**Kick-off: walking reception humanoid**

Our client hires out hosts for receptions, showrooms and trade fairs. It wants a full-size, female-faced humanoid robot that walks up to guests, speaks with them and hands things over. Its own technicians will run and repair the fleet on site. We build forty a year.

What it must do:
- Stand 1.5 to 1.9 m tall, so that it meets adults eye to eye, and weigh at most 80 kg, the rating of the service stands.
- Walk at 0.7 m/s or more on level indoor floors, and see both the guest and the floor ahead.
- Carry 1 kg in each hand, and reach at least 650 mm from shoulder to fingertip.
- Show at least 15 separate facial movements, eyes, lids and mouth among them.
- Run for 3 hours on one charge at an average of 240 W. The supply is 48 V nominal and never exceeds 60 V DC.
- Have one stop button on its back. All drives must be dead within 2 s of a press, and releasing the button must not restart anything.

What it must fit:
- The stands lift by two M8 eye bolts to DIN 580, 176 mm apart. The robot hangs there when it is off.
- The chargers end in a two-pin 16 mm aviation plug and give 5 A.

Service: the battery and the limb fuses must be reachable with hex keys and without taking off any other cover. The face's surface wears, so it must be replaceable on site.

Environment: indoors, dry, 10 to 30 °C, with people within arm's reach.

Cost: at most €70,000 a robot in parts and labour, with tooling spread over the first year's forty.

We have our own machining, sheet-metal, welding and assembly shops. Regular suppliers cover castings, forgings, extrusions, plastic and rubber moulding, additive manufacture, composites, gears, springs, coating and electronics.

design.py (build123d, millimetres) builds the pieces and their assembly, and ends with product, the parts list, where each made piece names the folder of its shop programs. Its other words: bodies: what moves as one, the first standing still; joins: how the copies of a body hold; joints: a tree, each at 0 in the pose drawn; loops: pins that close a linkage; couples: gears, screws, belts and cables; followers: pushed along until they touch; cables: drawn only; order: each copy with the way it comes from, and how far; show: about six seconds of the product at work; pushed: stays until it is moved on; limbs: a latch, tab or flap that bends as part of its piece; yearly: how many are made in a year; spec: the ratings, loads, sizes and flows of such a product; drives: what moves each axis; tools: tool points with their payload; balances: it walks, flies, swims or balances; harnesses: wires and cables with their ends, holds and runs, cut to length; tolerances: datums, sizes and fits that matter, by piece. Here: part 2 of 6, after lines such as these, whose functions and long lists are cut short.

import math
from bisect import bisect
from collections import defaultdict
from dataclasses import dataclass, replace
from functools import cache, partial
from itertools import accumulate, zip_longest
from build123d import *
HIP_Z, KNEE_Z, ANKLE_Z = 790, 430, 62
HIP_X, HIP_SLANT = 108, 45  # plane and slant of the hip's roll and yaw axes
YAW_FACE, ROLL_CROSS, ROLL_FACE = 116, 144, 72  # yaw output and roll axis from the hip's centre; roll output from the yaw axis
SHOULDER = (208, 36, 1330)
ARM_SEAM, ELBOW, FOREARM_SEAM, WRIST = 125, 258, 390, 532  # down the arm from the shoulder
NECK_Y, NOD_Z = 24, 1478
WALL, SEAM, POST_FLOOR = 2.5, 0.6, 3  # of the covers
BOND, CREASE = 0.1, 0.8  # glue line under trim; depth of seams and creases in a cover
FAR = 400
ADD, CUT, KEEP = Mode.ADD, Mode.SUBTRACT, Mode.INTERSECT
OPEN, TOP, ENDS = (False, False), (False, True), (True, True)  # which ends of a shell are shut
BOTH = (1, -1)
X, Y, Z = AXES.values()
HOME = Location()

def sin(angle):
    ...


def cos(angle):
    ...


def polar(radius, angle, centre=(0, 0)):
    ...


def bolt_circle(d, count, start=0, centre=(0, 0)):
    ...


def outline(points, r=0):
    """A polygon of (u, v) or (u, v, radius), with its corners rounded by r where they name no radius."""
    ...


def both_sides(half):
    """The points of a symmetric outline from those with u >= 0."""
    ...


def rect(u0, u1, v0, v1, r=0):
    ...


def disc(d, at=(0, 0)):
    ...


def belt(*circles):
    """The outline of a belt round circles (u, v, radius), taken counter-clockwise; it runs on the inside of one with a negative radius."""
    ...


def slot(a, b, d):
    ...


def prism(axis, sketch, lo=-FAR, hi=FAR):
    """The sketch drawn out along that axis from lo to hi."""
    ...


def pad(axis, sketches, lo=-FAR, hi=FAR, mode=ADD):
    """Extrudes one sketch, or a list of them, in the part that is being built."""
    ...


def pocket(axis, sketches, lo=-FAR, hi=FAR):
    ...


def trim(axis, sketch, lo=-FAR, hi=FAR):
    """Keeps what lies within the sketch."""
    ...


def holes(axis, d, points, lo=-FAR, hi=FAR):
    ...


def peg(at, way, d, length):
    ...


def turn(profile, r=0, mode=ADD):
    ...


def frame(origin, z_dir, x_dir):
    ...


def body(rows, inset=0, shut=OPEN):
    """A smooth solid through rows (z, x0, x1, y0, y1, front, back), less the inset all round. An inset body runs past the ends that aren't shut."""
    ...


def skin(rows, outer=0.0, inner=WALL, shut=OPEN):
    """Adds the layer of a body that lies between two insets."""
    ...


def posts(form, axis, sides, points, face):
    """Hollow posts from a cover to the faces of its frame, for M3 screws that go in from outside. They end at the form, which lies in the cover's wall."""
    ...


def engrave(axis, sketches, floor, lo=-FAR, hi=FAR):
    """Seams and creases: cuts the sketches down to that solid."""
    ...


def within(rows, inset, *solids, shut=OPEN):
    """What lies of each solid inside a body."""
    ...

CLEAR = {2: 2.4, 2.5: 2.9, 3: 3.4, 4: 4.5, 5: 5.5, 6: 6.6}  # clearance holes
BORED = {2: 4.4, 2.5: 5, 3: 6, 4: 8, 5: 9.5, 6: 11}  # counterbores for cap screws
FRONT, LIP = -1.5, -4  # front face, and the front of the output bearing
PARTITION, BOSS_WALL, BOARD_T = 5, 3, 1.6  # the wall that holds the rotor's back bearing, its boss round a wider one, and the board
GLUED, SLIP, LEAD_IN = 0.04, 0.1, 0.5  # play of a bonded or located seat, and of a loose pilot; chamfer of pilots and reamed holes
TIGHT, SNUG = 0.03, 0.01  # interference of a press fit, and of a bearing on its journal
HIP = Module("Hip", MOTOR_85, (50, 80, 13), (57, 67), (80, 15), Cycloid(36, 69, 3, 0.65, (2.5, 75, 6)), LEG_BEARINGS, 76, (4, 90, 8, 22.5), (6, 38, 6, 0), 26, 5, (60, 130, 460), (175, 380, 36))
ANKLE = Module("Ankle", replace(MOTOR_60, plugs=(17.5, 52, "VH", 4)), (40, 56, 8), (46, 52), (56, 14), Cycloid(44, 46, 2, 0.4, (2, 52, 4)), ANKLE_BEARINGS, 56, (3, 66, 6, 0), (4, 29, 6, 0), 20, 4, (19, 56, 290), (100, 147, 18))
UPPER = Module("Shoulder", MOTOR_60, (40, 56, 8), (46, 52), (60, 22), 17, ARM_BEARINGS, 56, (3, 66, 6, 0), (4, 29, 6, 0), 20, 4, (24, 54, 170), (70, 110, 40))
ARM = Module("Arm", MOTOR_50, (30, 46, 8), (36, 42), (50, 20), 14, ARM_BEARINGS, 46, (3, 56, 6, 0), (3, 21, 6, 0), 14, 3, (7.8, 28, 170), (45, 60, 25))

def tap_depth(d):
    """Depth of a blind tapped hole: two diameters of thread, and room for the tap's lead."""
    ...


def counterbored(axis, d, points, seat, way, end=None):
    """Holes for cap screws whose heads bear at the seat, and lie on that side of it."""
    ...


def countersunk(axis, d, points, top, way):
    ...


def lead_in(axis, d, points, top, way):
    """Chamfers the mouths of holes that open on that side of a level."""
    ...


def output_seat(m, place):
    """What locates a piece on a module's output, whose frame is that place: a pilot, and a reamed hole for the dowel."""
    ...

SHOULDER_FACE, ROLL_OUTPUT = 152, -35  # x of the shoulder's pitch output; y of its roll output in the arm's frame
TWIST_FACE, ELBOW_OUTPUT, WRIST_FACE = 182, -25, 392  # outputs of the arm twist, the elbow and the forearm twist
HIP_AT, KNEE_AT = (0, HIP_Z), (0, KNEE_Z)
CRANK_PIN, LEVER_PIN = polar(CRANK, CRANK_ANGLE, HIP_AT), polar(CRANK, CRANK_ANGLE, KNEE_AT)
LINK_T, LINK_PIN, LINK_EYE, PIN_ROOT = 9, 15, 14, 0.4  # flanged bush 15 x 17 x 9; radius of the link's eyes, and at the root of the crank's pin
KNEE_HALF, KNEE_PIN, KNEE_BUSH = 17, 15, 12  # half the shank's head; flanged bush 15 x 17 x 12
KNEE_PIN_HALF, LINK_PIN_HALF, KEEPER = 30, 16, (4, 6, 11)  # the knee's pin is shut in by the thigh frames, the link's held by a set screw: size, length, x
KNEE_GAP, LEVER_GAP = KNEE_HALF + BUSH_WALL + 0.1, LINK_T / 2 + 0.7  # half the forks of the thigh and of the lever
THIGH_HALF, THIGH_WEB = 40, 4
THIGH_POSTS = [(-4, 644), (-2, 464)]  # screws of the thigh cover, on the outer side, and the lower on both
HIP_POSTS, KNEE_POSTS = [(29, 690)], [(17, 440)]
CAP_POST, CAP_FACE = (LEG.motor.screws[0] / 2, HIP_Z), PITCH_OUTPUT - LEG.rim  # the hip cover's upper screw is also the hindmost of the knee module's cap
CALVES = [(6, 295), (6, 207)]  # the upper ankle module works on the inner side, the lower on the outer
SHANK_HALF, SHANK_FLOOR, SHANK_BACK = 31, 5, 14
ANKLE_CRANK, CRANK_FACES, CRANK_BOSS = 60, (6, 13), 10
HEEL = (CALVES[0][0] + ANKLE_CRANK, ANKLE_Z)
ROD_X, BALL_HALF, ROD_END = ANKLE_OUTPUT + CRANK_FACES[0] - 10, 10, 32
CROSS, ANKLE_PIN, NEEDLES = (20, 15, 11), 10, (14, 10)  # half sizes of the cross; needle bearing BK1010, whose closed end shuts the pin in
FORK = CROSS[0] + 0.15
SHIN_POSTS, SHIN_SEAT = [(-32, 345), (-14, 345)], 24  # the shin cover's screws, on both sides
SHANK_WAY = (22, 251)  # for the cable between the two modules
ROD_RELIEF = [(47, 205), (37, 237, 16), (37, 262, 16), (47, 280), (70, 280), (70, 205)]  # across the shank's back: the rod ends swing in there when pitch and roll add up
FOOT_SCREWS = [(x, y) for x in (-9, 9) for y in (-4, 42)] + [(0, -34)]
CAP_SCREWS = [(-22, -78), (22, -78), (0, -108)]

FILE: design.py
def make_shank():
    (y, upper), (_, lower) = CALVES
    with BuildPart() as shank:
        pad("X", belt((-50, 431, 6), (-34, 362, 10), (-62, 322, -26), (y, upper, 40), (-46, 251, -16), (y, lower, 40), (-42, 150, -23), (0, ANKLE_Z, 19), (56, 130, -41), (y, lower, 40),
                      (58, 251, -16), (y, upper, 40), (SHANK_BACK + 29, 372, -29), (0, KNEE_Z, SHANK_BACK), (-22, 458, -18)), -SHANK_HALF, SHANK_HALF)
        trim("Y", outline(both_sides([(0, 30), (FORK + NEEDLES[1], 30), (FORK + NEEDLES[1], 84, 6), (14, 106, 8), (14, 156, 8), (SHANK_HALF, 168), (SHANK_HALF, 332), (SHIN_SEAT, 336, 6.5), (SHIN_SEAT, 352), (KNEE_HALF, 360, 8), (KNEE_HALF, 500), (0, 500)])))
        pad("X", belt((*LEVER_PIN, 14), (-24, 432, 12), (0, KNEE_Z, SHANK_BACK)), -KNEE_HALF, KNEE_HALF)
        fillet(shank.edges().filter_by(Axis.X).sort_by_distance((10, -35, 438))[0], 3.5)
        pocket("Y", rect(-LEVER_GAP, LEVER_GAP, KNEE_Z + 9.5, 500, LEVER_GAP - 0.1))
        pad("X", disc(26, (0, ANKLE_Z)), -SHANK_HALF, SHANK_HALF)
        pocket("Y", rect(-FORK, FORK, 20, 87, 6.5))
        pocket("X", outline(ROD_RELIEF))
        for (cy, cz), way in zip(CALVES, (-1, 1)):
            holes("X", ANKLE.motor.d + 1, [(cy, cz)], *sorted((way * (SHANK_HALF - SHANK_FLOOR), -way * FAR)))
            holes("X", ANKLE.nose + SLIP, [(cy, cz)])
            holes("X", CLEAR[3], [(cy + v, cz + u) for u, v in ANKLE.front_holes])
            holes("X", ANKLE.case_hole, [(cy + v, cz + u) for u, v in ANKLE.case_holes])
        for way in (1, -1):
            pocket("X", outline([(-51, 430), (-40, 367), (-16, 369), (2, 396), (-16, 414)], 3.5), *sorted((way * (KNEE_HALF - 2), way * FAR)))
            pocket("X", outline([(-45, 420), (-37, 374), (-10, 400)], 3.5), *sorted((way * (KNEE_HALF - 6), way * FAR)))
            pocket("X", (rect(-60, 70, lower, upper) - [disc(81, p) for p in CALVES]).face(), *sorted((way * (SHANK_HALF - 3), way * FAR)))  # it leaves a ring round each module
            pocket("X", rect(-9, 9, 78, 100, 3.5), *sorted((way * (FORK + 7), way * FAR)))
            holes("X", 3, SHIN_POSTS, *sorted((way * (SHIN_SEAT - tap_depth(3)), way * FAR)))
            pocket("X", [rect(-13, 9, 112, 130, 3.5), rect(-13, 9, 134, 144, 3.5)], *sorted((way * 4, way * FAR)))
        holes("X", KNEE_PIN, [KNEE_AT])
        holes("X", LINK_PIN, [LEVER_PIN])
        holes("Y", KEEPER[0], [(KEEPER[2], LEVER_PIN[1])], -FAR, LEVER_PIN[0])
        holes("X", NEEDLES[0] - TIGHT, [(0, ANKLE_Z)])
        holes("X", 10, [SHANK_WAY])
        for way in BOTH:
            lead_in("X", KNEE_PIN, [KNEE_AT], way * KNEE_HALF, way)
            lead_in("X", LINK_PIN, [LEVER_PIN], way * KNEE_HALF, way)
            lead_in("X", NEEDLES[0] - TIGHT, [(0, ANKLE_Z)], way * SHANK_HALF, way)
    return shank.part


def make_ankle_crank():
    """In its module's frame, with the arm along +y."""
    with BuildPart() as crank:
        pad("Z", disc(ANKLE.hub), 0, CRANK_FACES[1])
        pad("Z", belt((0, 0, 11), (0, ANKLE_CRANK, 7.5)), *CRANK_FACES)
        pad("Z", disc(13, (0, ANKLE_CRANK)), CRANK_FACES[0], CRANK_FACES[0] + CRANK_BOSS)
        output_seat(ANKLE, HOME)
        counterbored("Z", 4, ANKLE.output_holes, CRANK_FACES[1] - 4.2, 1)
        holes("Z", 6, [(0, ANKLE_CRANK)])
    return crank.part


def make_ankle_rod(length):
    """M8 at both ends; its length is set in a jig, and locked."""
    with BuildPart() as rod:
        turn([(0, 0), (3.2, 0), (4, 0.8), (4, length - 0.8), (3.2, length), (0, length)])
    return rod.part


def make_rod_end(ball, d, width, shank=0):
    """The eye of a rod end, round z, with its tapped shank along -y."""
    with BuildPart() as eye:
        pad("Z", disc(d), -width / 2, width / 2)
        add(peg((0, -ball / 2 - 1, 0), (0, -1, 0), width - 1, 8))
        pad("Y", outline(bolt_circle(13 / cos(30), 6)), -shank, -ball / 2 - 7)
        holes("Y", 8, [(0, 0)], -shank, 14 - shank)
        Sphere(ball / 2 + 0.03, mode=CUT)
    return eye.part


def make_rod_ball(ball, neck, half, bore, foot=0):
    """foot: what its necks flare to at their ends."""
    flare = [(neck / 2, half - 3), (foot / 2, half - 1), (foot / 2, half)] if foot else [(neck / 2, half)]
    with BuildPart() as part:
        Sphere(ball / 2)
        turn([(0, -half), *((r, -z) for r, z in reversed(flare)), *flare, (0, half)])
        holes("Z", bore, [(0, 0)])
    return part.part


def make_nut(d, flats, height):
    with BuildPart() as nut:
        pad("Z", outline(bolt_circle(flats / cos(30), 6)), 0, height)
        holes("Z", d, [(0, 0)])
    return nut.part


def make_ankle_cross():
    x, y, z = CROSS
    with BuildPart() as cross:
        pad("Z", outline(both_sides([(0, -y), (10, -y), (10, -10, 2.5), (x, -10), (x, 10), (10, 10, 2.5), (10, y), (0, y)])), -z, z)
        holes("Y", ANKLE_PIN - TIGHT, [(0, 0)])
        holes("X", ANKLE_PIN - TIGHT, [(0, 0)])
        for way in BOTH:
            lead_in("X", ANKLE_PIN - TIGHT, [(0, 0)], way * x, way)
            lead_in("Y", ANKLE_PIN - TIGHT, [(0, 0)], way * y, way)
    return cross.part


def make_foot_bracket():
    lug, post = CROSS[1] + 0.15, ROD_X - BALL_HALF
    outside = lug + NEEDLES[1]
    with BuildPart() as bracket:
        pad("X", outline([(-40, SOLE_TOP), (78, SOLE_TOP), (HEEL[0] + 7, 40, 10), (HEEL[0] + 7, ANKLE_Z + 7, 7), (HEEL[0] - 7, ANKLE_Z + 7, 7), (HEEL[0] - 9, 31, 6.5), (outside + 2, 31, 6.5), (outside, 46), (outside, 80),
                          (lug, 80), (lug, 31, 6.5), (-lug, 31, 6.5), (-lug, 80), (-outside, 80), (-outside, 46), (-outside - 2, 31, 4), (-40, 31)]), -post, post)
        pocket("Y", (rect(-2 * post, 2 * post, ANKLE_Z, 90) - disc(2 * post, (0, ANKLE_Z))).face(), -FAR, outside + 1)  # only the lugs are round: the heel post's sides are the flat seats of the balls
        holes("Y", NEEDLES[0] - TIGHT, [(0, ANKLE_Z)], -FAR, outside + 1)
        lead_in("Y", NEEDLES[0] - TIGHT, [(0, ANKLE_Z)], -outside, -1)
        holes("X", 6, [HEEL])
        holes("Z", 4, FOOT_SCREWS, 0, 32)
    return bracket.part


def make_foot_plate():
    with BuildPart() as plate:
        pad("Z", outline(SOLE), TREAD, SOLE_TOP)
        pocket("Z", [rect(-30, 30, -150, -117, 10), rect(9, 38, -112, -86, 6.5), rect(-38, -9, -112, -86, 6.5), rect(-32, 32, -70, -44, 6.5), rect(-28, 28, 54, 78, 10)], 0, SOLE_TOP - 4)
        pocket("Z", [slot((x, -6), (x * 1.15, 50), 7) for x in (-25, 25)] + [slot((-16, 86), (16, 86), 6)], SOLE_TOP - 1.5, FAR)
        counterbored("Z", 4, FOOT_SCREWS, SOLE_TOP - 8, -1)
        counterbored("Z", 3, CAP_SCREWS, SOLE_TOP - 4, -1)
        for way in (1, -1):
            for y, x in SOLE_HOLES:
                holes("X", 4.2, [(y, 14)], *sorted((way * (x - 4), way * FAR)))
        holes("Y", 4.2, [(0, 14)], -FAR, SOLE[0][1] + 6)
    return plate.part


SOLE_HOLES = ((-120, 48), (-78, 49), (30, 44), (58, 45))  # for the lacing of a shoe or a transport strap


def make_sole():
    with BuildPart() as sole:
        pad("Z", outline(SOLE), 0, TREAD)
        pocket("Z", [rect(*sorted((way * 30, way * 70)), y - 3, y + 3, 2) for way in (1, -1) for y in (-138, -104, -70, 14, 48)] + [rect(x - 3, x + 3, -200, -150, 2) for x in (-12, 12)])
        holes("Z", 12, FOOT_SCREWS + CAP_SCREWS)  # the foot's screws stay within reach
    return sole.part


# ---------------------------------------------------------------- pelvis and cage
PELVIS_T, CHEEK_X = 8, (44, 54)
YAW_RELIEF = (52, 83, 42, 3.5)  # in the plate's front edge, where a yaw bracket's corner swings when roll and yaw add up: x from and to, y, depth
CHEEK_SCREWS = [(s * sum(CHEEK_X) / 2, y) for s in (1, -1) for y in (-38, -13, 13, 38)]


def make_pelvis_plate():
    """In the plane of the hip roll modules' front faces."""
    with BuildPart() as plate:
        pad("Z", slot((-HIP_X, 0), (HIP_X, 0), HIP.motor.d + 4), FRONT, FRONT + PELVIS_T)
        for x in (-HIP_X, HIP_X):
            holes("Z", HIP.nose + SLIP, [(x, 0)])
            counterbored("Z", 4, [(x + u, v) for u, v in HIP.front_holes], FRONT + PELVIS_T - 4.2, 1)
            holes("Z", HIP.case_hole, [(x + u, v) for u, v in HIP.case_holes])
        counterbored("Z", 5, CHEEK_SCREWS, FRONT + PELVIS_T - 5.2, 1)
        pocket("Z", rect(-30, 30, -34, 34, 12))
        pocket("Z", [rect(*sorted(s * x for x in YAW_RELIEF[:2]), YAW_RELIEF[2], HIP.motor.d, 6.5) for s in BOTH], FRONT + PELVIS_T - YAW_RELIEF[3], FAR)
    return plate.part


WAIST_Z, DECK_T, SHOULDER_DECK = 1044, 6, 1368
CAGE_X = (SHOULDER_FACE + UPPER.rim - 8, SHOULDER_FACE + UPPER.rim)  # the side plates
CAGE_Y, PANEL_T = (-56, 88), 3
CAGE_FOOT = WAIST_Z + DECK_T
SIDE_MID, CHEEK_MID = sum(CAGE_X) / 2, sum(CHEEK_X) / 2
CHEEK_TOP_SCREWS, SIDE_FOOT_SCREWS, SIDE_TOP_SCREWS = (-40, 15, 70), (-40, 15, 72), (-20, -6, 72)
FRONT_SCREWS, BACK_SCREWS = (1085, 1262), (1226, 1290)
FRONT_WINDOW, BACK_WINDOW = (31, 74, 1214, 1284), (-66, 66, 1190, 1248)  # for the cables: x and z, from and to
BATTERY, BATTERY_EAR = (153, -40, 100, 155), 3  # width, y from and to, height; it slides in from behind, with 1.7 of play a side
BATTERY_SCREWS, DOOR_POSTS = ([(s * SIDE_MID, z) for s in BOTH for z in heights] for heights in ((1068, 1188), (1100, 1158)))  # in the side plates' back edges
DOOR = (90, 1046, 1208)  # the opening in the back: half width, z from and to
BELLY_POSTS, WAIST_POSTS, BACK_POSTS, CHEST_POSTS = [(-8, 1138), (-8, 1062)], [(20, z) for z in (1138, 1124, 1076, 1062)], [(44, 1170), (44, 1258)], [(-38, 1222), (-34, 1284)]
COLLAR_FRONT, COLLAR_SCREWS, COLLAR_POSTS = -34, [(48, 1371), (-48, 1371)], [(56, 68), (-56, 68)]
LIFTING_EYE, LIFTING_SEAT, LIFTING_T = (88, 10), 1394, 8  # M8 for the eye bolts of the stand that it hangs on when it is off; height of their seat; thickness of the bar
CAP_MAGNET = (12, 2)
PACK_POSTS = [(s * 63, z) for s in (1, -1) for z in (1258, 1340)]
POWER_BOARD, POWER_Z, STANDOFF = (150, 140), 1140, 6  # size, and height of its middle
POWER_HOLES = [(s * (POWER_BOARD[0] / 2 - 5), k * (POWER_BOARD[1] / 2 - 5)) for s in (1, -1) for k in (1, -1)]
POWER_SOCKETS = {"battery": ("J1", "XT90", (-48, 52)), "left leg": ("J2", "VH flat", (45, -55)), "right leg": ("J3", "VH flat", (-45, -55)), "left arm": ("J4", "XH", (62, 50)), "right arm": ("J5", "XH", (-22, 62)),
                 "AI computer": ("J6", "VH", (-67, 44)), "Motion computer": ("J7", "XH", (0, -63)), "stop": ("J8", "XH", (30, 62)), "neck": ("J9", "XH", (50, 62)), "face": ("J10", "VH", (42, 49))}  # reference, series, middle
HATCH, HATCH_SCREWS, HATCH_SEAT, HATCH_SLOT = (30, 1072, 1138), [(0, 1081), (0, 1128)], -115, -128  # over the fuses: half width, z from and to; y of its lugs, and of its slot's floor
AI_Z, AI_SIZE, MOTION_Y, MOTION_SIZE = 1306, (104, 104, 56), 34, (104, 76, 36)  # middle and size of the computer on the back panel, and of the one under the waist deck
CHEST_EYE_Z, SPEAKER_Z, CAMERA_FEET = 1224, 1268, [(-20, 0), (20, 0)]
SERVO, HORN = (34, 58, 40, 13), (26, 3, 18)  # neck servo: width, length, height, shaft from its end; horn: diameter, height, screw circle
SERVO_HOLES = [(x, y) for x in (-13, 13) for y in (22, 40)]
NECK_BEARING, NECK_SEAT_SCREWS = (30, 42, 7), bolt_circle(50, 3, 270, (0, NECK_Y))
NECK_WAY, NECK_WAYS = 14, [(s * 34, NECK_Y + 38) for s in BOTH]  # holes for the grips of the two cables that cross the neck's yaw
COLLAR_EYE = (0, COLLAR_FRONT + 6)
SWITCH_FACE, SWITCH_Z, SWITCH_X, SWITCH_PANEL = 178, 1232, 44, 3  # stop button in the middle, power button on the right, charging socket on the left
CHEST_STANDOFF = 60
MOUNT_H = 3.4  # of a cable tie's mount
IMU_AT, IMU_FEET = (0, -40), [(-15, 0), (15, 0)]


def feet(size):
    return [(s * (size[0] / 2 - 8), k * (size[1] / 2 - 8)) for s in (1, -1) for k in (1, -1)]


def pelvis_edge(along):
    """A point (y, z) on the pelvis plate's upper face."""
    return polar(ROLL_FACE - FRONT, 90 + HIP_SLANT, polar(ROLL_CROSS + along, HIP_SLANT, (0, HIP_Z)))


def make_pelvis_cheek():
    with BuildPart() as cheek:
        pad("X", outline([pelvis_edge(-50), pelvis_edge(50), (pelvis_edge(50)[0], WAIST_Z), (-52, WAIST_Z), (-52, 985, 20), (*polar(16, 90 + HIP_SLANT, pelvis_edge(-50)), 10)]), 0, CHEEK_X[1] - CHEEK_X[0])
        pocket("X", outline([(12, 945), (62, 995), (62, 1022), (-30, 1022), (-30, 990)], 8))
        holes("Z", 5, [(CHEEK_MID - CHEEK_X[0], y) for y in CHEEK_TOP_SCREWS], WAIST_Z - tap_depth(5) - 1, WAIST_Z)
        add([peg((CHEEK_MID - CHEEK_X[0], *pelvis_edge(y)), (0, -sin(HIP_SLANT), cos(HIP_SLANT)), 5, tap_depth(5)) for x, y in CHEEK_SCREWS if x > 0], mode=CUT)
    return cheek.part


def make_waist_deck():
    with BuildPart() as deck:
        pad("Z", rect(-CAGE_X[1] - 4, CAGE_X[1] + 4, CAGE_Y[0], CAGE_Y[1], 12), 0, DECK_T)
        countersunk("Z", 5, [(s * CHEEK_MID, y) for s in (1, -1) for y in CHEEK_TOP_SCREWS], DECK_T, 1)
        holes("Z", CLEAR[4], [(s * SIDE_MID, y) for s in (1, -1) for y in SIDE_FOOT_SCREWS])
        holes("Z", 3, [(IMU_AT[0] + x, IMU_AT[1] + y) for x, y in IMU_FEET])
        countersunk("Z", 3, [(v, MOTION_Y + u) for u, v in feet(MOTION_SIZE)], DECK_T, 1)
        pocket("Z", rect(-22, 22, 0, 68, 8))
    return deck.part


def make_side_plate():
    (front, back), t = CAGE_Y, CAGE_X[1] - CAGE_X[0]
    with BuildPart() as plate:
        pad("X", outline([(front, CAGE_FOOT), (back, CAGE_FOOT), (back, 1345, 10), (back - 8, SHOULDER_DECK), (COLLAR_FRONT + 6, SHOULDER_DECK), (front, 1300, 20)]), 0, t)
        pocket("X", [rect(-40, 72, 1084, 1116, 8), rect(-40, 30, 1150, 1194, 8), rect(-6, 30, 1206, 1282, 8)])
        holes("X", UPPER.motor.boss + 0.4, [SHOULDER[1:]])
        holes("X", CLEAR[3], [(SHOULDER[1] + y, SHOULDER[2] + z) for y, z in UPPER.motor.back_holes])
        holes("X", 3, BELLY_POSTS + WAIST_POSTS + BACK_POSTS + CHEST_POSTS)
        holes("Z", 4, [(t / 2, y) for y in SIDE_FOOT_SCREWS], CAGE_FOOT, CAGE_FOOT + tap_depth(4))
        holes("Z", 4, [(t / 2, y) for y in SIDE_TOP_SCREWS], SHOULDER_DECK - tap_depth(4), SHOULDER_DECK)
        holes("Y", 4, [(t / 2, z) for z in FRONT_SCREWS], front, front + tap_depth(4))
        holes("Y", 4, [(t / 2, z) for z in (*BACK_SCREWS, *(z for x, z in BATTERY_SCREWS if x > 0))], back - tap_depth(4), back)
        holes("Y", 3, [(t / 2, z) for x, z in DOOR_POSTS if x > 0], back - tap_depth(3), back)
    return plate.part


def make_shoulder_deck():
    with BuildPart() as deck:
        pad("Z", outline(both_sides([(60, COLLAR_FRONT), (CAGE_X[1] + 1, COLLAR_FRONT + 9), (CAGE_X[1] + 1, CAGE_Y[1] - 8)]), 5), 0, DECK_T)
        holes("Z", CLEAR[4], [(s * SIDE_MID, y) for s in (1, -1) for y in SIDE_TOP_SCREWS])
        holes("Z", HORN[0] + 2, [(0, NECK_Y)])
        countersunk("Z", 3, [(x, NECK_Y + y) for x, y in SERVO_HOLES], DECK_T, 1)
        holes("Z", CLEAR[3], [(x, COLLAR_EYE[1] + 4) for x, _ in CAMERA_FEET])
        holes("Z", 3, NECK_SEAT_SCREWS + COLLAR_POSTS)
        holes("Z", NECK_WAY, NECK_WAYS)
        holes("Y", 3, [(x, z - SHOULDER_DECK) for x, z in COLLAR_SCREWS], COLLAR_FRONT, COLLAR_FRONT + tap_depth(3))
    return deck.part


def make_lifting_bar():
    """It hands the robot's weight from an eye bolt DIN 580 M8, seated on its boss, straight to the side plate."""
    top = SHOULDER_DECK + DECK_T
    with BuildPart() as bar:
        pad("Z", belt((SIDE_MID, SIDE_TOP_SCREWS[0], 6), (*LIFTING_EYE, 13), (SIDE_MID, SIDE_TOP_SCREWS[-1], 6), (SIDE_MID - 2, LIFTING_EYE[1], 8)), top, top + LIFTING_T)
        pad("Z", disc(20, LIFTING_EYE), top, LIFTING_SEAT)
        holes("Z", 8, [LIFTING_EYE], top, LIFTING_SEAT)
        holes("Z", CLEAR[4], [(SIDE_MID, y) for y in SIDE_TOP_SCREWS], top, LIFTING_SEAT)
    return bar.part


def make_front_panel():
    with BuildPart() as panel:
        pad("Y", [rect(-SIDE_MID, SIDE_MID, POWER_Z - POWER_BOARD[1] / 2 - 2, 1296, 4), *(slot((-SIDE_MID, z), (SIDE_MID, z), 12) for z in FRONT_SCREWS)], -PANEL_T, 0)
        holes("Y", CLEAR[4], [(s * SIDE_MID, z) for s in (1, -1) for z in FRONT_SCREWS])
        holes("Y", 3, [(x, POWER_Z + z) for x, z in POWER_HOLES] + [(x, CHEST_EYE_Z) for x, _ in CAMERA_FEET] + [(x, SPEAKER_Z) for x in (-24, 24)])
        pocket("Y", [rect(*sorted(s * x for x in FRONT_WINDOW[:2]), *FRONT_WINDOW[2:], 8) for s in (1, -1)] + [rect(-58, 58, 1090, 1190, 8)])
    return panel.part


def make_back_panel():
    with BuildPart() as panel:
        pad("Y", [outline(both_sides([(SIDE_MID, BACK_SCREWS[0] - 12), (SIDE_MID, 1304), (68, 1360)]), 4), *(slot((-SIDE_MID, z), (SIDE_MID, z), 12) for z in BACK_SCREWS)], 0, PANEL_T)
        holes("Y", CLEAR[4], [(s * SIDE_MID, z) for s in (1, -1) for z in BACK_SCREWS])
        holes("Y", CLEAR[3], [(x, AI_Z + v) for x, v in feet(AI_SIZE)])
        holes("Y", 3, PACK_POSTS)
        pocket("Y", [rect(*BACK_WINDOW, 8), rect(-34, 34, 1272, 1340, 8)])
    return panel.part


def make_battery():
    """Its four ears are screwed to the side plates' back edges; its sockets and its grip are on its back."""
    width, front, back, height = BATTERY
    ears = [(x, z - CAGE_FOOT) for x, z in BATTERY_SCREWS]
    with BuildPart() as pack:
        pad("Z", rect(-width / 2, width / 2, front, back, 6), 0, height)
        pad("Y", [rect(-CAGE_X[1], CAGE_X[1], z - 7, z + 7, 3) for x, z in ears if x > 0], CAGE_Y[1], CAGE_Y[1] + BATTERY_EAR)
        pocket("Y", rect(-40, 40, 50, 74, 5), back - 14, back)
        holes("Y", CLEAR[4], ears, CAGE_Y[1], back)
    return pack.part


def make_computer(size):
    """Its base lies on z = 0, under a finned sink with a fan."""
    w, h, depth = size
    with BuildPart() as computer:
        pad("Z", rect(-w / 2, w / 2, -h / 2, h / 2, 5), 0, depth)
        pocket("Z", [rect(x - 1.5, x + 1.5, -h, h) for x in range(-42, 43, 7)], depth - 10, depth)
        holes("Z", h * 0.6, [(0, 0)], depth - 9, depth)
        pad("Z", disc(h * 0.25), depth - 11, depth - 1)
        holes("Z", 3, feet(size), 0, 8)
    return computer.part


def make_box_unit(w, h, depth, spots, lens=0):
    """A camera, inertial unit or converter; its base lies on z = 0, with two tapped holes or two lugs."""
    lugs = abs(spots[0][0]) > w / 2
    with BuildPart() as unit:
        pad("Z", rect(-w / 2, w / 2, -h / 2, h / 2, 2.5), 0, depth)
        if lugs:
            pad("Z", slot(*spots, 8), 0, 3)
        holes("Z", CLEAR[3] if lugs else 3, spots, 0, 7)
        if lens:
            pad("Z", disc(lens), depth, depth + 8)
    return unit.part


def make_standoff(length, stud):
    """Hexagon, M3 male below and female above."""
    with BuildPart() as pillar:
        pad("Z", outline(bolt_circle(5.5 / cos(30), 6)), 0, length)
        pad("Z", disc(3), -stud, 0)
        holes("Z", 3, [(0, 0)], max(length - 7, 1), length)
    return pillar.part


def make_tie_mount():
    """The cable runs along y over its bridge."""
    with BuildPart() as mount:
        pad("Z", rect(-5, 5, -5, 5, 1), 0, 1)
        pad("Z", rect(-2, 2, -3.5, 3.5), 1, MOUNT_H)
        pocket("X", rect(-1.6, 1.6, 1, MOUNT_H - 1))
    return mount.part


def make_edge_clip():
    """A tie mount whose jaws are pushed on the edge of a panel; the cable crosses that edge."""
    with BuildPart() as clip:
        add(make_tie_mount())
        pad("Z", rect(-5, 5, -3, 3), -5, 0)
        pocket("Z", rect(-6, 6, (TIGHT - PANEL_T) / 2, (PANEL_T - TIGHT) / 2), -6, 0)
    return clip.part


def make_flat_board(size, spots):
    with BuildPart() as board:
        pad("Z", rect(-size[0] / 2, size[0] / 2, -size[1] / 2, size[1] / 2, 3), 0, BOARD_T)
        holes("Z", 3.2, spots)
    return board.part


# ---------------------------------------------------------------- neck
NECK_FOOT, NECK_HALF = SHOULDER_DECK + HORN[1], SERVO[2] / 2 + 4.5
NECK_BASE = (1384, 1394)
HORN_HOLES = bolt_circle(HORN[2], 4, 45)
HEAD_FLOOR, YOKE_SCREWS = 1504, [(x, NECK_Y + y) for x in (-16, 16) for y in (-8, 8)]


def make_neck_servo():
    """The shaft is z, and the case runs along +y. The output's side lies on z = 0."""
    w, length, height, end = SERVO
    with BuildPart() as case:
        pad("Z", rect(-w / 2, w / 2, -end, length - end, 4), -height, 0)
        holes("Z", 8.2, [(0, 0)])
        holes("Z", 3, SERVO_HOLES)
    return case.part


def make_neck_horn():
    """The output shaft, with its horn and the idler at the back."""
    with BuildPart() as horn:
        turn([(0, HORN[1]), (HORN[0] / 2, HORN[1]), (HORN[0] / 2, 0.1), (4, 0.1), (4, -SERVO[2] - 0.1), (HORN[0] / 2, -SERVO[2] - 0.1), (HORN[0] / 2, -SERVO[2] - HORN[1]), (0, -SERVO[2] - HORN[1])])
        holes("Z", 3, HORN_HOLES)
    return horn.part


def make_neck_seat():
    _, d, width = NECK_BEARING
    with BuildPart() as seat:
        turn([(d / 2 - 2, 0), (28.5, 0), (28.5, 3), (d / 2 + 1.2, 3), (d / 2 + 1.2, width + 1), (d / 2 + 0.3, width + 1), ((d + GLUED) / 2, width + 0.7), ((d + GLUED) / 2, 1), (d / 2 - 2, 1)])
        holes("Z", CLEAR[3], [(x, y - NECK_Y) for x, y in NECK_SEAT_SCREWS])
    return seat.part


def make_neck_post():
    """Round its own upright axis; the nodding servo stands between its cheeks."""
    inner = SERVO[2] / 2 + 0.05
    with BuildPart() as post:
        pad("X", outline([(-24, NECK_BASE[0]), (27, NECK_BASE[0]), (27, 1404, 4), (20, 1412, 5), (20, NOD_Z - 17, 4), (-19, NOD_Z - 17, 4), (-19, 1436, 5), (-24, 1428, 4)]), -NECK_HALF, NECK_HALF)
        pocket("Y", rect(-inner, inner, NECK_BASE[1], 1500, 4.5))
        pad("Z", disc(NECK_BEARING[0] + 3), NECK_BASE[0] - 2, NECK_BASE[0])
        pad("Z", disc(NECK_BEARING[0] + SNUG), SHOULDER_DECK + DECK_T + 0.5, NECK_BASE[0])
        pad("Z", disc(HORN[0]), NECK_FOOT, NECK_BASE[0])
        holes("Z", CLEAR[3], HORN_HOLES, NECK_FOOT, NOD_Z)
        holes("Z", BORED[3], HORN_HOLES, NECK_FOOT + 9.2, NOD_Z)
        holes("X", CLEAR[3], [(x, NOD_Z - y) for x, y in SERVO_HOLES])
        pocket("X", rect(-12, 12, 1403, 1428, 5))
    return post.part


def make_head_yoke():
    inner = SERVO[2] / 2 + HORN[1] + 0.05
    with BuildPart() as yoke:
        pad("X", belt((0, 0, 13), (13, HEAD_FLOOR - NOD_Z - 2, 2), (-13, HEAD_FLOOR - NOD_Z - 2, 2)), -inner - 4, inner + 4)
        pocket("Y", rect(-inner, inner, -30, HEAD_FLOOR - NOD_Z - 6, 3.5))
        holes("X", CLEAR[3], HORN_HOLES)
        holes("Z", 3, [(x, y - NECK_Y) for x, y in YOKE_SCREWS], 0, FAR)
    return yoke.part


# ---------------------------------------------------------------- stop button, power button and charging socket, to their data sheets
STOP_D = 16  # threaded body in the hole
STOP_COLLAR = 20  # collar diameter
STOP_COLLAR_H = 5  # collar height
STOP_HEAD = 30  # mushroom head diameter
STOP_HEAD_H = 14  # head height
STOP_RISE = 27  # head's top above the panel, without a key
STOP_TRAVEL = 4  # travel to the latch
STOP_KEY_D = 0  # lock barrel in the head, 0 for twist release
STOP_PANEL = 2  # panel thickness that it is drawn for
STOP_MAX_PANEL = 3.5  # thickest panel
STOP_NUT = 20  # fixing ring diameter
STOP_NUT_H = 4  # fixing ring height
STOP_DEEP = 28  # depth behind the panel's front, without solder tabs
STOP_BLOCK_W = 8.8  # width of one contact block
STOP_BLOCK_L = 17.8  # length of the contact blocks
STOP_BLOCKS = 2  # contact blocks side by side
STOP_SCREW = 0  # head of a terminal screw, turned from behind (0: solder tabs)
STOP_TERM_W = 2.8  # solder tab's width (0: screw terminals)
STOP_TERM_T = 0.5  # solder tab's thickness
STOP_TERM_L = 6  # solder tab's length


def make_stop_body():
    with BuildPart() as body:
        Cylinder(STOP_COLLAR / 2, STOP_COLLAR_H, align=(Align.CENTER, Align.CENTER, Align.MIN))
        fillet(body.edges().group_by(Axis.Z)[-1], 1.2)
        Cylinder(STOP_D / 2, STOP_MAX_PANEL + STOP_NUT_H + 2, rotation=(180, 0, 0), align=(Align.CENTER, Align.CENTER, Align.MIN))
        with Locations((0, 0, STOP_COLLAR_H)):
            Cylinder(0.41 * STOP_D + 0.15, 2 * STOP_TRAVEL + 2, mode=Mode.SUBTRACT)  # the head's stem slides here
    return body.part


def make_stop_head():
    with BuildPart() as head:
        with Locations((0, 0, STOP_RISE - STOP_HEAD_H / 2)):
            Cylinder(STOP_HEAD / 2, STOP_HEAD_H)
        fillet(head.edges().group_by(Axis.Z)[-1], 0.5 * STOP_HEAD_H)
        fillet(head.edges().group_by(Axis.Z)[0], 1.5)
        with Locations((0, 0, STOP_COLLAR_H - 0.8)):
            Cylinder(0.41 * STOP_D, STOP_RISE - STOP_COLLAR_H - 2, align=(Align.CENTER, Align.CENTER, Align.MIN))
        if STOP_KEY_D:
            with Locations((0, 0, STOP_RISE - 1)):
                Cylinder(STOP_KEY_D / 2, 5, align=(Align.CENTER, Align.CENTER, Align.MIN))
            with Locations((0, 0, STOP_RISE + 4)):
                Box(2, 0.55 * STOP_KEY_D, 6, mode=Mode.SUBTRACT)  # keyway
        else:
            with BuildSketch(Plane.XY.offset(STOP_RISE)):  # arrows that show the way to turn
                for a in (0, 120, 240):
                    SlotArc(CenterArc((0, 0), 0.19 * STOP_HEAD, a, 60), 0.035 * STOP_HEAD)
                    with Locations(Location((0.19 * STOP_HEAD * math.cos(math.radians(a)), 0.19 * STOP_HEAD * math.sin(math.radians(a)), 0), (0, 0, a + 30))):
                        RegularPolygon(0.07 * STOP_HEAD, 3)
            extrude(amount=-0.7, mode=Mode.SUBTRACT)
    return head.part


def make_stop_nut():
    with BuildPart() as nut:
        with Locations((0, 0, -STOP_PANEL - STOP_NUT_H / 2)):
            Cylinder(STOP_NUT / 2, STOP_NUT_H)
            with PolarLocations(STOP_NUT / 2, 12):
                Cylinder(0.05 * STOP_NUT, STOP_NUT_H, mode=Mode.SUBTRACT)
            Cylinder(STOP_D / 2, STOP_NUT_H, mode=Mode.SUBTRACT)
    return nut.part


def make_stop_contacts():
    top = -STOP_MAX_PANEL - STOP_NUT_H - 2
    with BuildPart() as contacts:
        with Locations((0, 0, top - 3)):
            Box(STOP_COLLAR, STOP_COLLAR, 6)  # coupling on the body's end
        fillet(contacts.edges().filter_by(Axis.Z), 2)
        with Locations((0, 0, (top - 6 - STOP_DEEP) / 2)):
            with GridLocations(STOP_BLOCK_W, 0, STOP_BLOCKS, 1):
                Box(STOP_BLOCK_W - 0.3, STOP_BLOCK_L, STOP_DEEP + top - 6)
        if STOP_SCREW:
            with GridLocations(STOP_BLOCK_W, STOP_BLOCK_L, STOP_BLOCKS, 2):
                with Locations((0, 0, 8 - STOP_DEEP)):
                    Box(4.5, 12, 4.5, mode=Mode.SUBTRACT)  # the wire goes in at the block's end
            with GridLocations(STOP_BLOCK_W, STOP_BLOCK_L - 10, STOP_BLOCKS, 2):
                with Locations((0, 0, -STOP_DEEP)):
                    Cylinder(STOP_SCREW / 2 + 0.5, 6, mode=Mode.SUBTRACT)
                with Locations((0, 0, 2.2 - STOP_DEEP)):
                    Cylinder(STOP_SCREW / 2, 2.4)  # terminal screw, sunk
                with Locations((0, 0, 1 - STOP_DEEP)):
                    Box(STOP_SCREW, 1, 1.6, mode=Mode.SUBTRACT)
        else:
            with Locations((0, 0, -STOP_DEEP - STOP_TERM_L / 2)):
                with GridLocations(STOP_BLOCK_W, STOP_BLOCK_L - 1.6 * STOP_TERM_W, STOP_BLOCKS, 2):
                    Box(STOP_TERM_W, STOP_TERM_T, STOP_TERM_L)
    return contacts.part


POWER_BARREL = 16  # barrel thread, major diameter
POWER_HEAD = 18  # head diameter
POWER_HEAD_H = 2  # head height
POWER_BUTTON = 12  # button diameter
POWER_RAISE = 0.3  # how far the button stands above the head
POWER_TRAVEL = 2.5  # button travel
POWER_THREAD_L = 15  # threaded length behind the panel's front
POWER_DEPTH = 26  # depth behind the panel's front, without the tabs
POWER_TABS = [[-4.0, 0], [0, 0], [4.0, 0]]  # tabs' places, x and y

POWER_TAB_L = 7  # tab length
POWER_NUT = 18  # nut across flats
POWER_PANEL = 2  # panel thickness for which the nut is drawn
POWER_RING = []  # diameter of the light ring, on lit sizes


def make_power_body():
    with BuildPart() as body:
        with Locations((0, 0, POWER_HEAD_H / 2)):
            Cylinder(POWER_HEAD / 2, POWER_HEAD_H)
        chamfer(body.edges().sort_by(Axis.Z)[-1], 0.8)
        with Locations((0, 0, -POWER_THREAD_L / 2)):
            Cylinder(POWER_BARREL / 2, POWER_THREAD_L)
        with Locations((0, 0, -POWER_DEPTH / 2)):
            Cylinder(POWER_BARREL / 2 - 1, POWER_DEPTH)  # plastic switch block
        with Locations(*[(x, y, -POWER_DEPTH - POWER_TAB_L / 2) for x, y in POWER_TABS]):
            Box(0.5, 2.2 if POWER_BARREL < 14 else 2.8, POWER_TAB_L)
        with Locations(*[Location((x, y, -POWER_DEPTH - POWER_TAB_L + 2), (0, 90, 0)) for x, y in POWER_TABS]):
            Cylinder(0.6, 1, mode=Mode.SUBTRACT)
        for ring in POWER_RING:  # light ring round the button
            with Locations((0, 0, POWER_HEAD_H)):
                Cylinder(ring / 2, 0.5, mode=Mode.SUBTRACT)
        with Locations((0, 0, POWER_HEAD_H - 2.6 - POWER_TRAVEL)):
            Cylinder(POWER_BUTTON / 2 + 0.1, 9, align=(Align.CENTER, Align.CENTER, Align.MIN), mode=Mode.SUBTRACT)
    return body.part


def make_power_button():
    with BuildPart() as button:
        with Locations((0, 0, POWER_HEAD_H - 2.5)):
            Cylinder(POWER_BUTTON / 2, 2.5 + POWER_RAISE, align=(Align.CENTER, Align.CENTER, Align.MIN))
        fillet(button.edges().sort_by(Axis.Z)[-1], 0.25)
    return button.part


def make_power_nut():
    with BuildPart() as nut:
        with BuildSketch(Plane.XY.offset(-POWER_PANEL)):
            RegularPolygon(POWER_NUT / 2, 6, major_radius=False)
            Circle(POWER_BARREL / 2 + 0.04, mode=Mode.SUBTRACT)
        extrude(amount=-3)
    return nut.part


CHARGE_RING = 2  # pins on the circle
CHARGE_MID = 0  # pins in the middle, 0 or 1
CHARGE_PC = 7.6  # pins' circle
CHARGE_PIND = 2  # pin diameter
CHARGE_THREAD = 16  # thread, pitch 1 mm
CHARGE_FRONT = 11.5  # from the panel's back to the front end
CHARGE_FLANGE = 19  # flange diameter
CHARGE_FT = 2.5  # flange thickness
CHARGE_REAR = 16  # diameter behind the flange
CHARGE_BACK = 7.5  # from the panel's back to the insert's end
CHARGE_CUP = 4.5  # length of the solder cups
CHARGE_L = 23.5  # length overall
CHARGE_INSIDE = 13.2  # bore for the plug
CHARGE_NUT = 18  # nut across flats
CHARGE_NUTT = 2  # nut thickness


def make_charge_shell():
    with BuildPart() as shell:
        with BuildSketch(Plane.XY.offset(-CHARGE_BACK)):
            Circle(CHARGE_REAR / 2)
        extrude(amount=CHARGE_BACK)
        with BuildSketch(Plane.XY.offset(-CHARGE_FT)):
            Circle(CHARGE_FLANGE / 2)
        extrude(amount=CHARGE_FT)
        with BuildSketch():
            Circle(CHARGE_THREAD / 2)
        extrude(amount=CHARGE_FRONT)
        chamfer(shell.faces().sort_by(Axis.Z)[-1].edges(), 0.4)
        Cylinder(CHARGE_INSIDE / 2, 3 * CHARGE_L, mode=Mode.SUBTRACT)
        with Locations((0, CHARGE_INSIDE / 2, 0)):  # the slot for the plug's key
            Box(2.2, 1.2, CHARGE_FRONT + 1, align=(Align.CENTER, Align.CENTER, Align.MIN), mode=Mode.SUBTRACT)
    return shell.part


def make_charge_insert():
    with BuildPart() as insert:
        with Locations((0, 0, -CHARGE_BACK)):
            Cylinder(CHARGE_INSIDE / 2 - 0.03, CHARGE_BACK + 1, align=(Align.CENTER, Align.CENTER, Align.MIN))
        with PolarLocations(CHARGE_PC / 2, CHARGE_RING, start_angle=90 + 180 / CHARGE_RING):
            Cylinder(CHARGE_PIND / 2 + 0.03, 3 * CHARGE_L, mode=Mode.SUBTRACT)
        if CHARGE_MID:
            Cylinder(CHARGE_PIND / 2 + 0.03, 3 * CHARGE_L, mode=Mode.SUBTRACT)
    return insert.part


def make_charge_pins():
    with BuildPart() as pins:
        with BuildSketch(Plane.XY.offset(-CHARGE_BACK - CHARGE_CUP)) as ends:
            with PolarLocations(CHARGE_PC / 2, CHARGE_RING, start_angle=90 + 180 / CHARGE_RING):
                Circle(CHARGE_PIND / 2)
            if CHARGE_MID:
                Circle(CHARGE_PIND / 2)
        extrude(amount=CHARGE_L - 2)
        chamfer(pins.faces().group_by(Axis.Z)[-1].edges(), 0.2 * CHARGE_PIND)
        with BuildSketch(Plane.XY.offset(-CHARGE_BACK - CHARGE_CUP)):  # hollow ends for the solder
            with PolarLocations(CHARGE_PC / 2, CHARGE_RING, start_angle=90 + 180 / CHARGE_RING):
                Circle(0.32 * CHARGE_PIND)
            if CHARGE_MID:
                Circle(0.32 * CHARGE_PIND)
        extrude(amount=CHARGE_CUP - 0.5, mode=Mode.SUBTRACT)
    return pins.part


def make_charge_nut():
    with BuildPart() as nut:
        with BuildSketch(Plane.XY.offset(2)):
            RegularPolygon(CHARGE_NUT / 2, 6, major_radius=False)
            Circle(CHARGE_THREAD / 2 + 0.04, mode=Mode.SUBTRACT)
        extrude(amount=CHARGE_NUTT)
    return nut.part


# ---------------------------------------------------------------- forearm and wrist, in the arm's frame
WRIST_PINS, WRIST_PIN = (3 - WRIST, -3 - WRIST), 4  # z of the pin along x, and of the pin along y
WRIST_CROSS, WRIST_FORK = 6, 10.5  # half sizes
PUSH_X, PUSH_Y, PUSH_TOP, PUSH_NECK = 20, 20, -418, 7  # where the two wrist actuators hang; half the length of their balls
PUSH_STROKE, PUSH_NOSE, PUSH_ROD = 45, -85, -50  # tilt and bend add up in the stroke; ends of the case's guide tube and of the rod in it, from the upper eye, at mid stroke
HAND_FACE, HAND_HOLES, HAND_WAY = -WRIST - 22, bolt_circle(30, 4, 45), (-14, 0)
FOREARM_POSTS, CONVERTER_Z = [(0, -436), (0, -496)], -462
FOREARM_BOLTS = [p for p in ARM.output_holes if abs(p[1]) > 1]
CONVERTER_FEET = [(-27, 0), (27, 0)]


def push_threads(z):
    for way in BOTH:
        holes("Y", 2.5, [(PUSH_X, z)], *sorted((way * (PUSH_Y - PUSH_NECK - tap_depth(2.5) - 1), way * PUSH_Y)))


def make_forearm_frame():
    top, half, lug = -WRIST_FACE, WRIST_CROSS, PUSH_Y - PUSH_NECK
    with BuildPart() as frame_:
        pad("Y", outline([(-WRIST_FORK, top - 6), (PUSH_X + 5, top - 6, 3), (PUSH_X + 5, PUSH_TOP - 5, 5), (WRIST_FORK, PUSH_TOP - 9, 3.5), (WRIST_FORK, -600), (-WRIST_FORK, -600)]), -half, half)
        pad("Y", disc(8, (PUSH_X, PUSH_TOP)), -lug, lug)
        trim("X", belt((0, WRIST_PINS[0], half), (lug + 10, top + 20, 1), (-lug - 10, top + 20, 1)))
        pad("Z", disc(ARM.hub + 2), top - 6, top)
        output_seat(ARM, frame((0, 0, top), -Z, X))
        pocket("Y", [rect(-half - 0.1, half + 0.1, -600, WRIST_PINS[0] + 12, 2.5), rect(-5, 5, top - 34, top - 9, 3.5)])
        holes("Z", 7, [(0, 0)], top - 14, top + 5)
        holes("Z", CLEAR[3], FOREARM_BOLTS, top - 7, top + 5)
        holes("X", WRIST_PIN + 0.05, [(0, WRIST_PINS[0])])
        push_threads(PUSH_TOP)
        holes("Y", 3, FOREARM_POSTS)
        holes("X", 3, [(0, CONVERTER_Z + x) for x, _ in CONVERTER_FEET], -FAR, -2.5)
    return frame_.part


def make_wrist_cross():
    with BuildPart() as cross:
        pad("Z", rect(-WRIST_CROSS, WRIST_CROSS, -WRIST_CROSS, WRIST_CROSS, 2), -7, 7)
        holes("X", WRIST_PIN - TIGHT, [(0, WRIST_PINS[0] + WRIST)])
        holes("Y", WRIST_PIN - TIGHT, [(0, WRIST_PINS[1] + WRIST)])
        for way in BOTH:
            lead_in("X", WRIST_PIN - TIGHT, [(0, WRIST_PINS[0] + WRIST)], way * WRIST_CROSS, way)
            lead_in("Y", WRIST_PIN - TIGHT, [(0, WRIST_PINS[1] + WRIST)], way * WRIST_CROSS, way)
    return cross.part


def make_hand_adapter():
    half, lug, base = WRIST_CROSS, PUSH_Y - PUSH_NECK, HAND_FACE + 5
    with BuildPart() as adapter:
        pad("Z", disc(38), HAND_FACE, base)
        pad("Y", belt((0, WRIST_PINS[1], half - 0.1), (1 - half, base - 2, 0.9), (half - 1, base - 2, 0.9)), -WRIST_FORK, WRIST_FORK)
        pocket("X", rect(-half - 0.1, half + 0.1, base, -500))
        pad("Y", belt((PUSH_X, WRIST_PINS[1], 4), (13, base - 2, 2), (15, base - 2.1, 2)), -5, 5)
        fillet(adapter.edges().filter_by(Axis.Y).sort_by_distance((11.5, 0, base))[0], 2.2)
        pad("Y", disc(7, (PUSH_X, WRIST_PINS[1])), -lug, lug)
        holes("Y", WRIST_PIN + 0.05, [(0, WRIST_PINS[1])])
        push_threads(WRIST_PINS[1])
        holes("Z", CLEAR[3], HAND_HOLES, HAND_FACE, base)
        holes("Z", 5.5, [HAND_WAY], HAND_FACE, base)
    return adapter.part


def push_eye(z):
    pad("Y", disc(12, (0, z)), -1.5, 1.5)
    with Locations((0, 0, z)):
        Sphere(4.03, mode=CUT)


def make_wrist_actuator():
    """Its upper eye is at the origin."""
    with BuildPart() as case:
        pad("Z", rect(-6.5, 6.5, -7, 7, 3), -78, -9)
        pad("Z", disc(8), PUSH_NOSE, -78)
        pad("Z", disc(2.8), -10, -5)
        push_eye(0)
        holes("Z", 5.1, [(0, 0)], PUSH_NOSE, PUSH_ROD + PUSH_STROKE / 2 + 0.5)
    return case.part


def make_wrist_rod():
    end = WRIST_PINS[1] - PUSH_TOP
    with BuildPart() as rod:
        pad("Z", disc(5), end + 9, PUSH_ROD)
        pad("Z", disc(2.8), end + 5, end + 10)
        push_eye(end)
    return rod.part


# ---------------------------------------------------------------- hand, bought; its flange lies on z = 0, and the left palm faces -x
PALM = ((-106, 0, 18, -43, 43, 4, 4), (-92, -7, 20, -43, 43, 3.6, 3.6), (-66, -13, 20, -39, 39, 3.2, 3.2), (-34, -17, 19, -29, 29, 2.8, 2.8), (-12, -18, 18, -21, 21, 2.3, 2.3), (0, -19, 19, -19, 19, 2, 2))
KNUCKLES = {"index": (9, -33, -114), "middle": (9, -11, -115), "ring": (9, 11, -114), "little": (9, 32, -105)}
PHALANX, FINGER_HALF, TONGUE = (31, 30), 7.5, 3
THUMB_AT, THUMB_WAY = (-14, -20, -50), 222  # where the thumb swings, and the way it points
THUMB_JOINTS = ((29.5, -2), (68, -20), (90, -54))


def make_palm():
    with BuildPart() as palm:
        add(body(PALM))
        engrave("X", [slot((y / 2, -30), (y, -86), 2) for y in (-22, 0, 22)], body(PALM, CREASE), 8, FAR)
        engrave("X", [((disc(d, (4, -62)) - disc(d - 4, (4, -62))) & rect(-12, 20, -52, 0)).face() for d in (62, 78)], body(PALM, CREASE), -FAR, -8)
        add([prism("Y", rect(x - 25, x + 15, z - 20, z + 9), y - 12, y + 16) for x, y, z in KNUCKLES.values() if z > -110], mode=CUT)
        add([prism("Y", slot((x, z), (x, z + 14), 12), y - TONGUE, y + TONGUE) for x, y, z in KNUCKLES.values()])
        holes("Z", 31, [THUMB_AT[:2]], THUMB_AT[2] - 15, THUMB_AT[2] + 15)
        pocket("Z", outline([THUMB_AT[:2], polar(70, THUMB_WAY - 70, THUMB_AT), polar(70, THUMB_WAY, THUMB_AT), polar(70, THUMB_WAY + 60, THUMB_AT)]), THUMB_AT[2] - 15, THUMB_AT[2] + 15)
        holes("Z", 3, HAND_HOLES, -8, 0)
    return palm.part


def phalanx(root, tip, half, tongue):
    """A rounded finger bone between two circles (x, z, radius): forked at its root, and with a tongue at its tip."""
    span = math.hypot(tip[0] - root[0], tip[1] - root[1])
    along = lambda d, across=0: tuple(root[i] + ((tip[i] - root[i]) * d + (tip[1 - i] - root[1 - i]) * across * (1 - 2 * i)) / span for i in (0, 1))
    with BuildPart() as bone:
        pad("Y", belt(root, tip), -half, half)
        fillet(bone.edges().filter_by(lambda e: abs(e.center().Y) > half - 0.01), min(tip[2], half) * 0.62)
        pocket("Y", outline([along(d, a) for d, a in ((-20, -20), (root[2] + 0.5, -20), (root[2] + 0.5, 20), (-20, 20))]), -TONGUE - 0.2, TONGUE + 0.2)
        for way in (1, -1) if tongue else ():
            pocket("Y", outline([along(span + d, a) for d, a in ((-tip[2] - 0.6, -20), (20, -20), (20, 20), (-tip[2] - 0.6, 20))]), *sorted((way * TONGUE, way * 20)))
    return bone.part


def make_finger_root():
    return phalanx((0, 0, 7.5), (0, -PHALANX[0], 7), FINGER_HALF, True)


def make_finger_tip():
    return phalanx((0, 0, 7), (-2, -PHALANX[1], 5.8), FINGER_HALF - 0.5, False)


def make_thumb_base():
    with BuildPart() as base:
        turn([(0, -14.8), (15.2, -14.8, 3), (15.2, 14.8, 3), (0, 14.8)])
        pad("Y", slot((0, THUMB_JOINTS[0][1]), THUMB_JOINTS[0], 18), -TONGUE, TONGUE)
    return base.part


def make_thumb_root():
    """With the folds of its bellows."""
    bone = lambda inset: phalanx((*THUMB_JOINTS[0], 13.5 - inset), (*THUMB_JOINTS[1], 11 - inset), 12 - inset, True)
    outside, floor = bone(0), bone(1.5)
    with BuildPart() as root:
        add(outside)
        engrave("Y", [slot((x - 3, -30), (x + 3, 20), 2.4) for x in (24, 30, 36)], floor)
    return root.part


def make_thumb_tip():
    return phalanx((*THUMB_JOINTS[1], 11), (*THUMB_JOINTS[2], 6.5), 10, False)


# ---------------------------------------------------------------- leg covers, in the leg's frame
THIGH = ((388, -47, 47, -52, 36, 4, 4), (430, -49, 49, -61, 40, 4, 4), (460, -51, 51, -67, 39, 4, 4), (500, -53, 53, -75, 40, 3.6, 3.6), (550, -55, 55, -84, 41, 3.4, 3.4),
         (600, -56, 60, -91, 42, 3.3, 3.3), (650, -58, 67, -96, 44, 3.1, 3.1), (700, -56, 83, -94, 54, 2.8, 2.9), (750, -34, 100, -85, 73, 2.7, 2.8),
         (790, -8, 103, -81, 81, 2.8, 2.8), (825, 8, 97, -72, 73, 2.8, 2.8), (853, 22, 85, -51, 52, 2.9, 2.9), (869, 34, 75, -27, 28, 2.7, 2.7), (875, 44, 65, -10, 11, 2.2, 2.2))
THIGH_SIDE = [(-130, 452), (-58, 452, 25), (-30, 420, 10), (-14, 400, 8), (10, 430, 25), (6, 520, 80), (10, 640, 200), (44, 790, 90), (36, 890), (-130, 890)]
THIGH_INSIDE = [(-80, 380), (120, 380), (120, 890), (46, 890), (44, 815, 60), (8, 738, 90), (-38, 640, 40), (-80, 600)]
THIGH_BEAD = [(61, 890), (59, 812, 60), (16, 728, 90), (-6, 682), (20, 727, 90), (63, 811, 60), (65, 890)]  # raised beside the inner edge
THIGH_LAP = (768, 778)  # the cover is longer than the printer's room: its top is bonded on here, and the joint filled before painting
SHIN = ((92, -27, 27, -40, 30, 3.8, 3), (140, -32, 32, -44, 40, 3.8, 3), (205, -38, 38, -47, 47, 3.8, 3), (300, -40, 40, -50, 50, 3.8, 3), (345, -39, 39, -51, 50, 3.8, 3), (366, -36, 36, -50, 48, 3.6, 3), (384, -27, 27, -46, 42, 3, 3))
SHIN_SIDE = [(-60, 93), (-12, 93, 8), (-22, 170, 200), (-20, 230, 200), (14, 345, 20), (8, 380, 6), (-40, 356, 4), (-60, 356)]
SHIN_TOP = [(-60, 353.5), (-39, 353.5), (20, 383), (20, 390), (-60, 390)]  # its shoulders are shut beside the shank's head
SHIN_INSIDE = [(-10, 80), (-30, 80), (-35, 150, 100), (-37, 290, 45), (10, 362), (30, 362), (30, 80)]
SOLE = both_sides([(47, -165, 50), (50, -62, 140), (35, -12, 110), (46, 30, 100), (44, 97, 40)])
TREAD, SOLE_TOP = 6, 22
TOE = ((SOLE_TOP - 1, -48, 48, -164, 10, 2.9, 2.2), (29, -46, 46, -160, 10, 2.9, 2.2), (35, -41, 41, -140, 10, 2.8, 2.4), (41, -34, 34, -98, 10, 3, 3), (48, -24, 24, -56, 4, 3, 3))


def thigh_shell(z0, z1):
    add([body(THIGH), *within(THIGH, -1, prism("Y", outline(THIGH_BEAD), -FAR, -14))], clean=False)
    add(body(THIGH, WALL, TOP), mode=CUT, clean=False)
    trim("X", outline(THIGH_SIDE))
    trim("Y", outline(THIGH_INSIDE))
    trim("Z", disc(FAR), z0, z1)


def make_thigh_top():
    with BuildPart() as top:
        thigh_shell(THIGH_LAP[0], 900)
        add(body(THIGH, (WALL - BOND) / 2, TOP) & prism("Z", disc(FAR), 700, THIGH_LAP[1] + BOND), mode=CUT)
        engrave("Y", [outline([(53, 890), (51, 815, 60), (35, 781), (38, 781), (54, 814, 60), (56, 890)])], body(THIGH, CREASE, TOP), -FAR, 30)
    return top.part


def make_thigh_cover():
    with BuildPart() as cover:
        thigh_shell(380, THIGH_LAP[1])
        add(prism("Z", disc(FAR), THIGH_LAP[0], 800).cut(body(THIGH, (WALL + BOND) / 2, TOP)), mode=CUT)
        pocket("X", outline([(-44, 670), (-44, 634), (8, 610, 16), (9, 570), (30, 570), (30, 670)]), -FAR, -THIGH_HALF)
        posts(body(THIGH, 1, TOP), "X", (1,), THIGH_POSTS[:1], THIGH_HALF)
        posts(body(THIGH, 1, TOP), "X", BOTH, THIGH_POSTS[1:], THIGH_HALF)
    return cover.part


def make_hip_cover():
    with BuildPart() as cover:
        skin(THIGH, shut=TOP)
        trim("X", rect(0, 100, 684, 890), 36, FAR)
        posts(body(THIGH, 1, TOP), "X", (1,), HIP_POSTS, THIGH_HALF)
        posts(body(THIGH, 1, TOP), "X", (1,), [CAP_POST], CAP_FACE)
        engrave("X", [slot((20, 772), (90, 740), 1.6)], body(THIGH, CREASE, TOP), 30, FAR)
        pocket("X", outline([(y + SEAM, *rest) for y, *rest in THIGH_SIDE]))
    return cover.part


def make_knee_cover():
    with BuildPart() as cover:
        skin(THIGH, shut=TOP)
        trim("X", belt((0, KNEE_Z, 39), (14, 474, 14)), THIGH_HALF, FAR)
        posts(body(THIGH, 1, TOP), "X", (1,), KNEE_POSTS, THIGH_HALF)
        for shift in (SEAM, -SEAM):
            pocket("X", outline([(y + shift, z - SEAM, *rest) for y, z, *rest in THIGH_SIDE]))
    return cover.part


def make_thigh_rim():
    """Black edging behind the cover's slanted edge."""
    with BuildPart() as rim:
        skin(THIGH, WALL + BOND, 2 * WALL, TOP)
        trim("Y", outline([(-70, 596), (-32, 632, 40), (14, 730), (8, 746), (-42, 668, 40), (-70, 640)]), -FAR, -30)
        pocket("X", rect(-48, 10, 637, 760, 6))
    return rim.part


def make_knee_rim():
    with BuildPart() as rim:
        skin(THIGH, WALL + BOND, 2 * WALL, TOP)
        trim("X", outline([(-90, 447), (-55, 447, 22), (-22, 401), (-14, 412), (-52, 464, 25), (-90, 464)]))
        add(within(THIGH, WALL + 1, prism("X", rect(-90, -50, 440, 470), -LINK_T, LINK_T), shut=TOP), mode=CUT, clean=False)  # the knee's link swings by
    return rim.part


def make_shin_cover():
    with BuildPart() as cover:
        skin(SHIN)
        way = prism("Y", outline(both_sides([(SHIN_SEAT + 1, 340), (SHIN_SEAT + 1, 354), (KNEE_HALF + 1.5, 362), (KNEE_HALF + 1.5, 400)])))
        add(within(SHIN, 1, *prism("X", outline(SHIN_TOP), -50, 50).cut(way).solids()), clean=False)
        trim("X", outline(SHIN_SIDE))
        pocket("X", outline(SHIN_INSIDE), -FAR, -8)
        posts(body(SHIN, 1), "X", BOTH, SHIN_POSTS, SHIN_SEAT)
    return cover.part


def make_foot_cap():
    with BuildPart() as cap:
        skin(TOE, shut=TOP)
        trim("Z", disc(FAR), SOLE_TOP, 60)
        pocket("X", outline([(-46, 60), (-42, 40), (-20, SOLE_TOP - 1), (60, 0), (60, 60)]))
        pocket("Z", rect(-19, 19, -54, 0, 3), 0, 60)
        add(within(TOE, 1, *(peg((*p, SOLE_TOP), Z, 8, 30) for p in CAP_SCREWS), shut=TOP))
        holes("Z", 2.3, CAP_SCREWS, 0, SOLE_TOP + 10)
        groove = prism("Z", rect(-24, 24, -126, 0, 16), 30, 60).cut(prism("Z", rect(-22, 22, -124, 10, 14), 20, 70))
        add(groove.cut(body(TOE, 0.9, TOP)), mode=CUT)
    return cap.part


# ---------------------------------------------------------------- arm covers, in the arm's frame: the shoulder at the origin, the arm along -z
UPPER_ARM = ((-262, -37, 42, -36, 36, 2.4, 2.4), (-200, -37, 40, -38, 38, 2.3, 2.3), (-ARM_SEAM, -38, 38, -40, 40, 2.3, 2.3), (-90, -38, 38, -44, 42, 2.5, 2.5), (-55, -41, 42, -52, 50, 3, 3),
             (-20, -46, 47, -56, 56, 3.8, 3.8), (5, -47, 47, -56, 56, 4, 4), (25, -41, 41, -55, 55, 4, 4), (39, -29, 29, -53, 53, 4, 4), (47, -11, 11, -48, 48, 4, 4))
FOREARM = ((-516, -24, 27, -27, 27, 2.4, 2.4), (-480, -28, 32, -31, 31, 2.4, 2.4), (-430, -32, 34, -33, 33, 2.2, 2.2), (-FOREARM_SEAM, -35, 35, -35, 35, 2, 2), (-340, -38.5, 38, -37, 38, 2.1, 2.1), (-290, -41.5, 39, -36, 39, 2.2, 2.2))
POD = ((-515.5, 5, 31, -35, -6, 4, 4), (-500, 3, 32, -37, -6, 4.5, 4.5), (-450, 1, 33, -40, -6, 5, 5), (-416, 2, 31, -39, -6, 5, 5), (-407, 5, 28, -35, -8, 4, 4))  # over each wrist actuator
ELBOW_PAD = both_sides([(11, 31), (23, 13), (21, -16), (10, -30)])
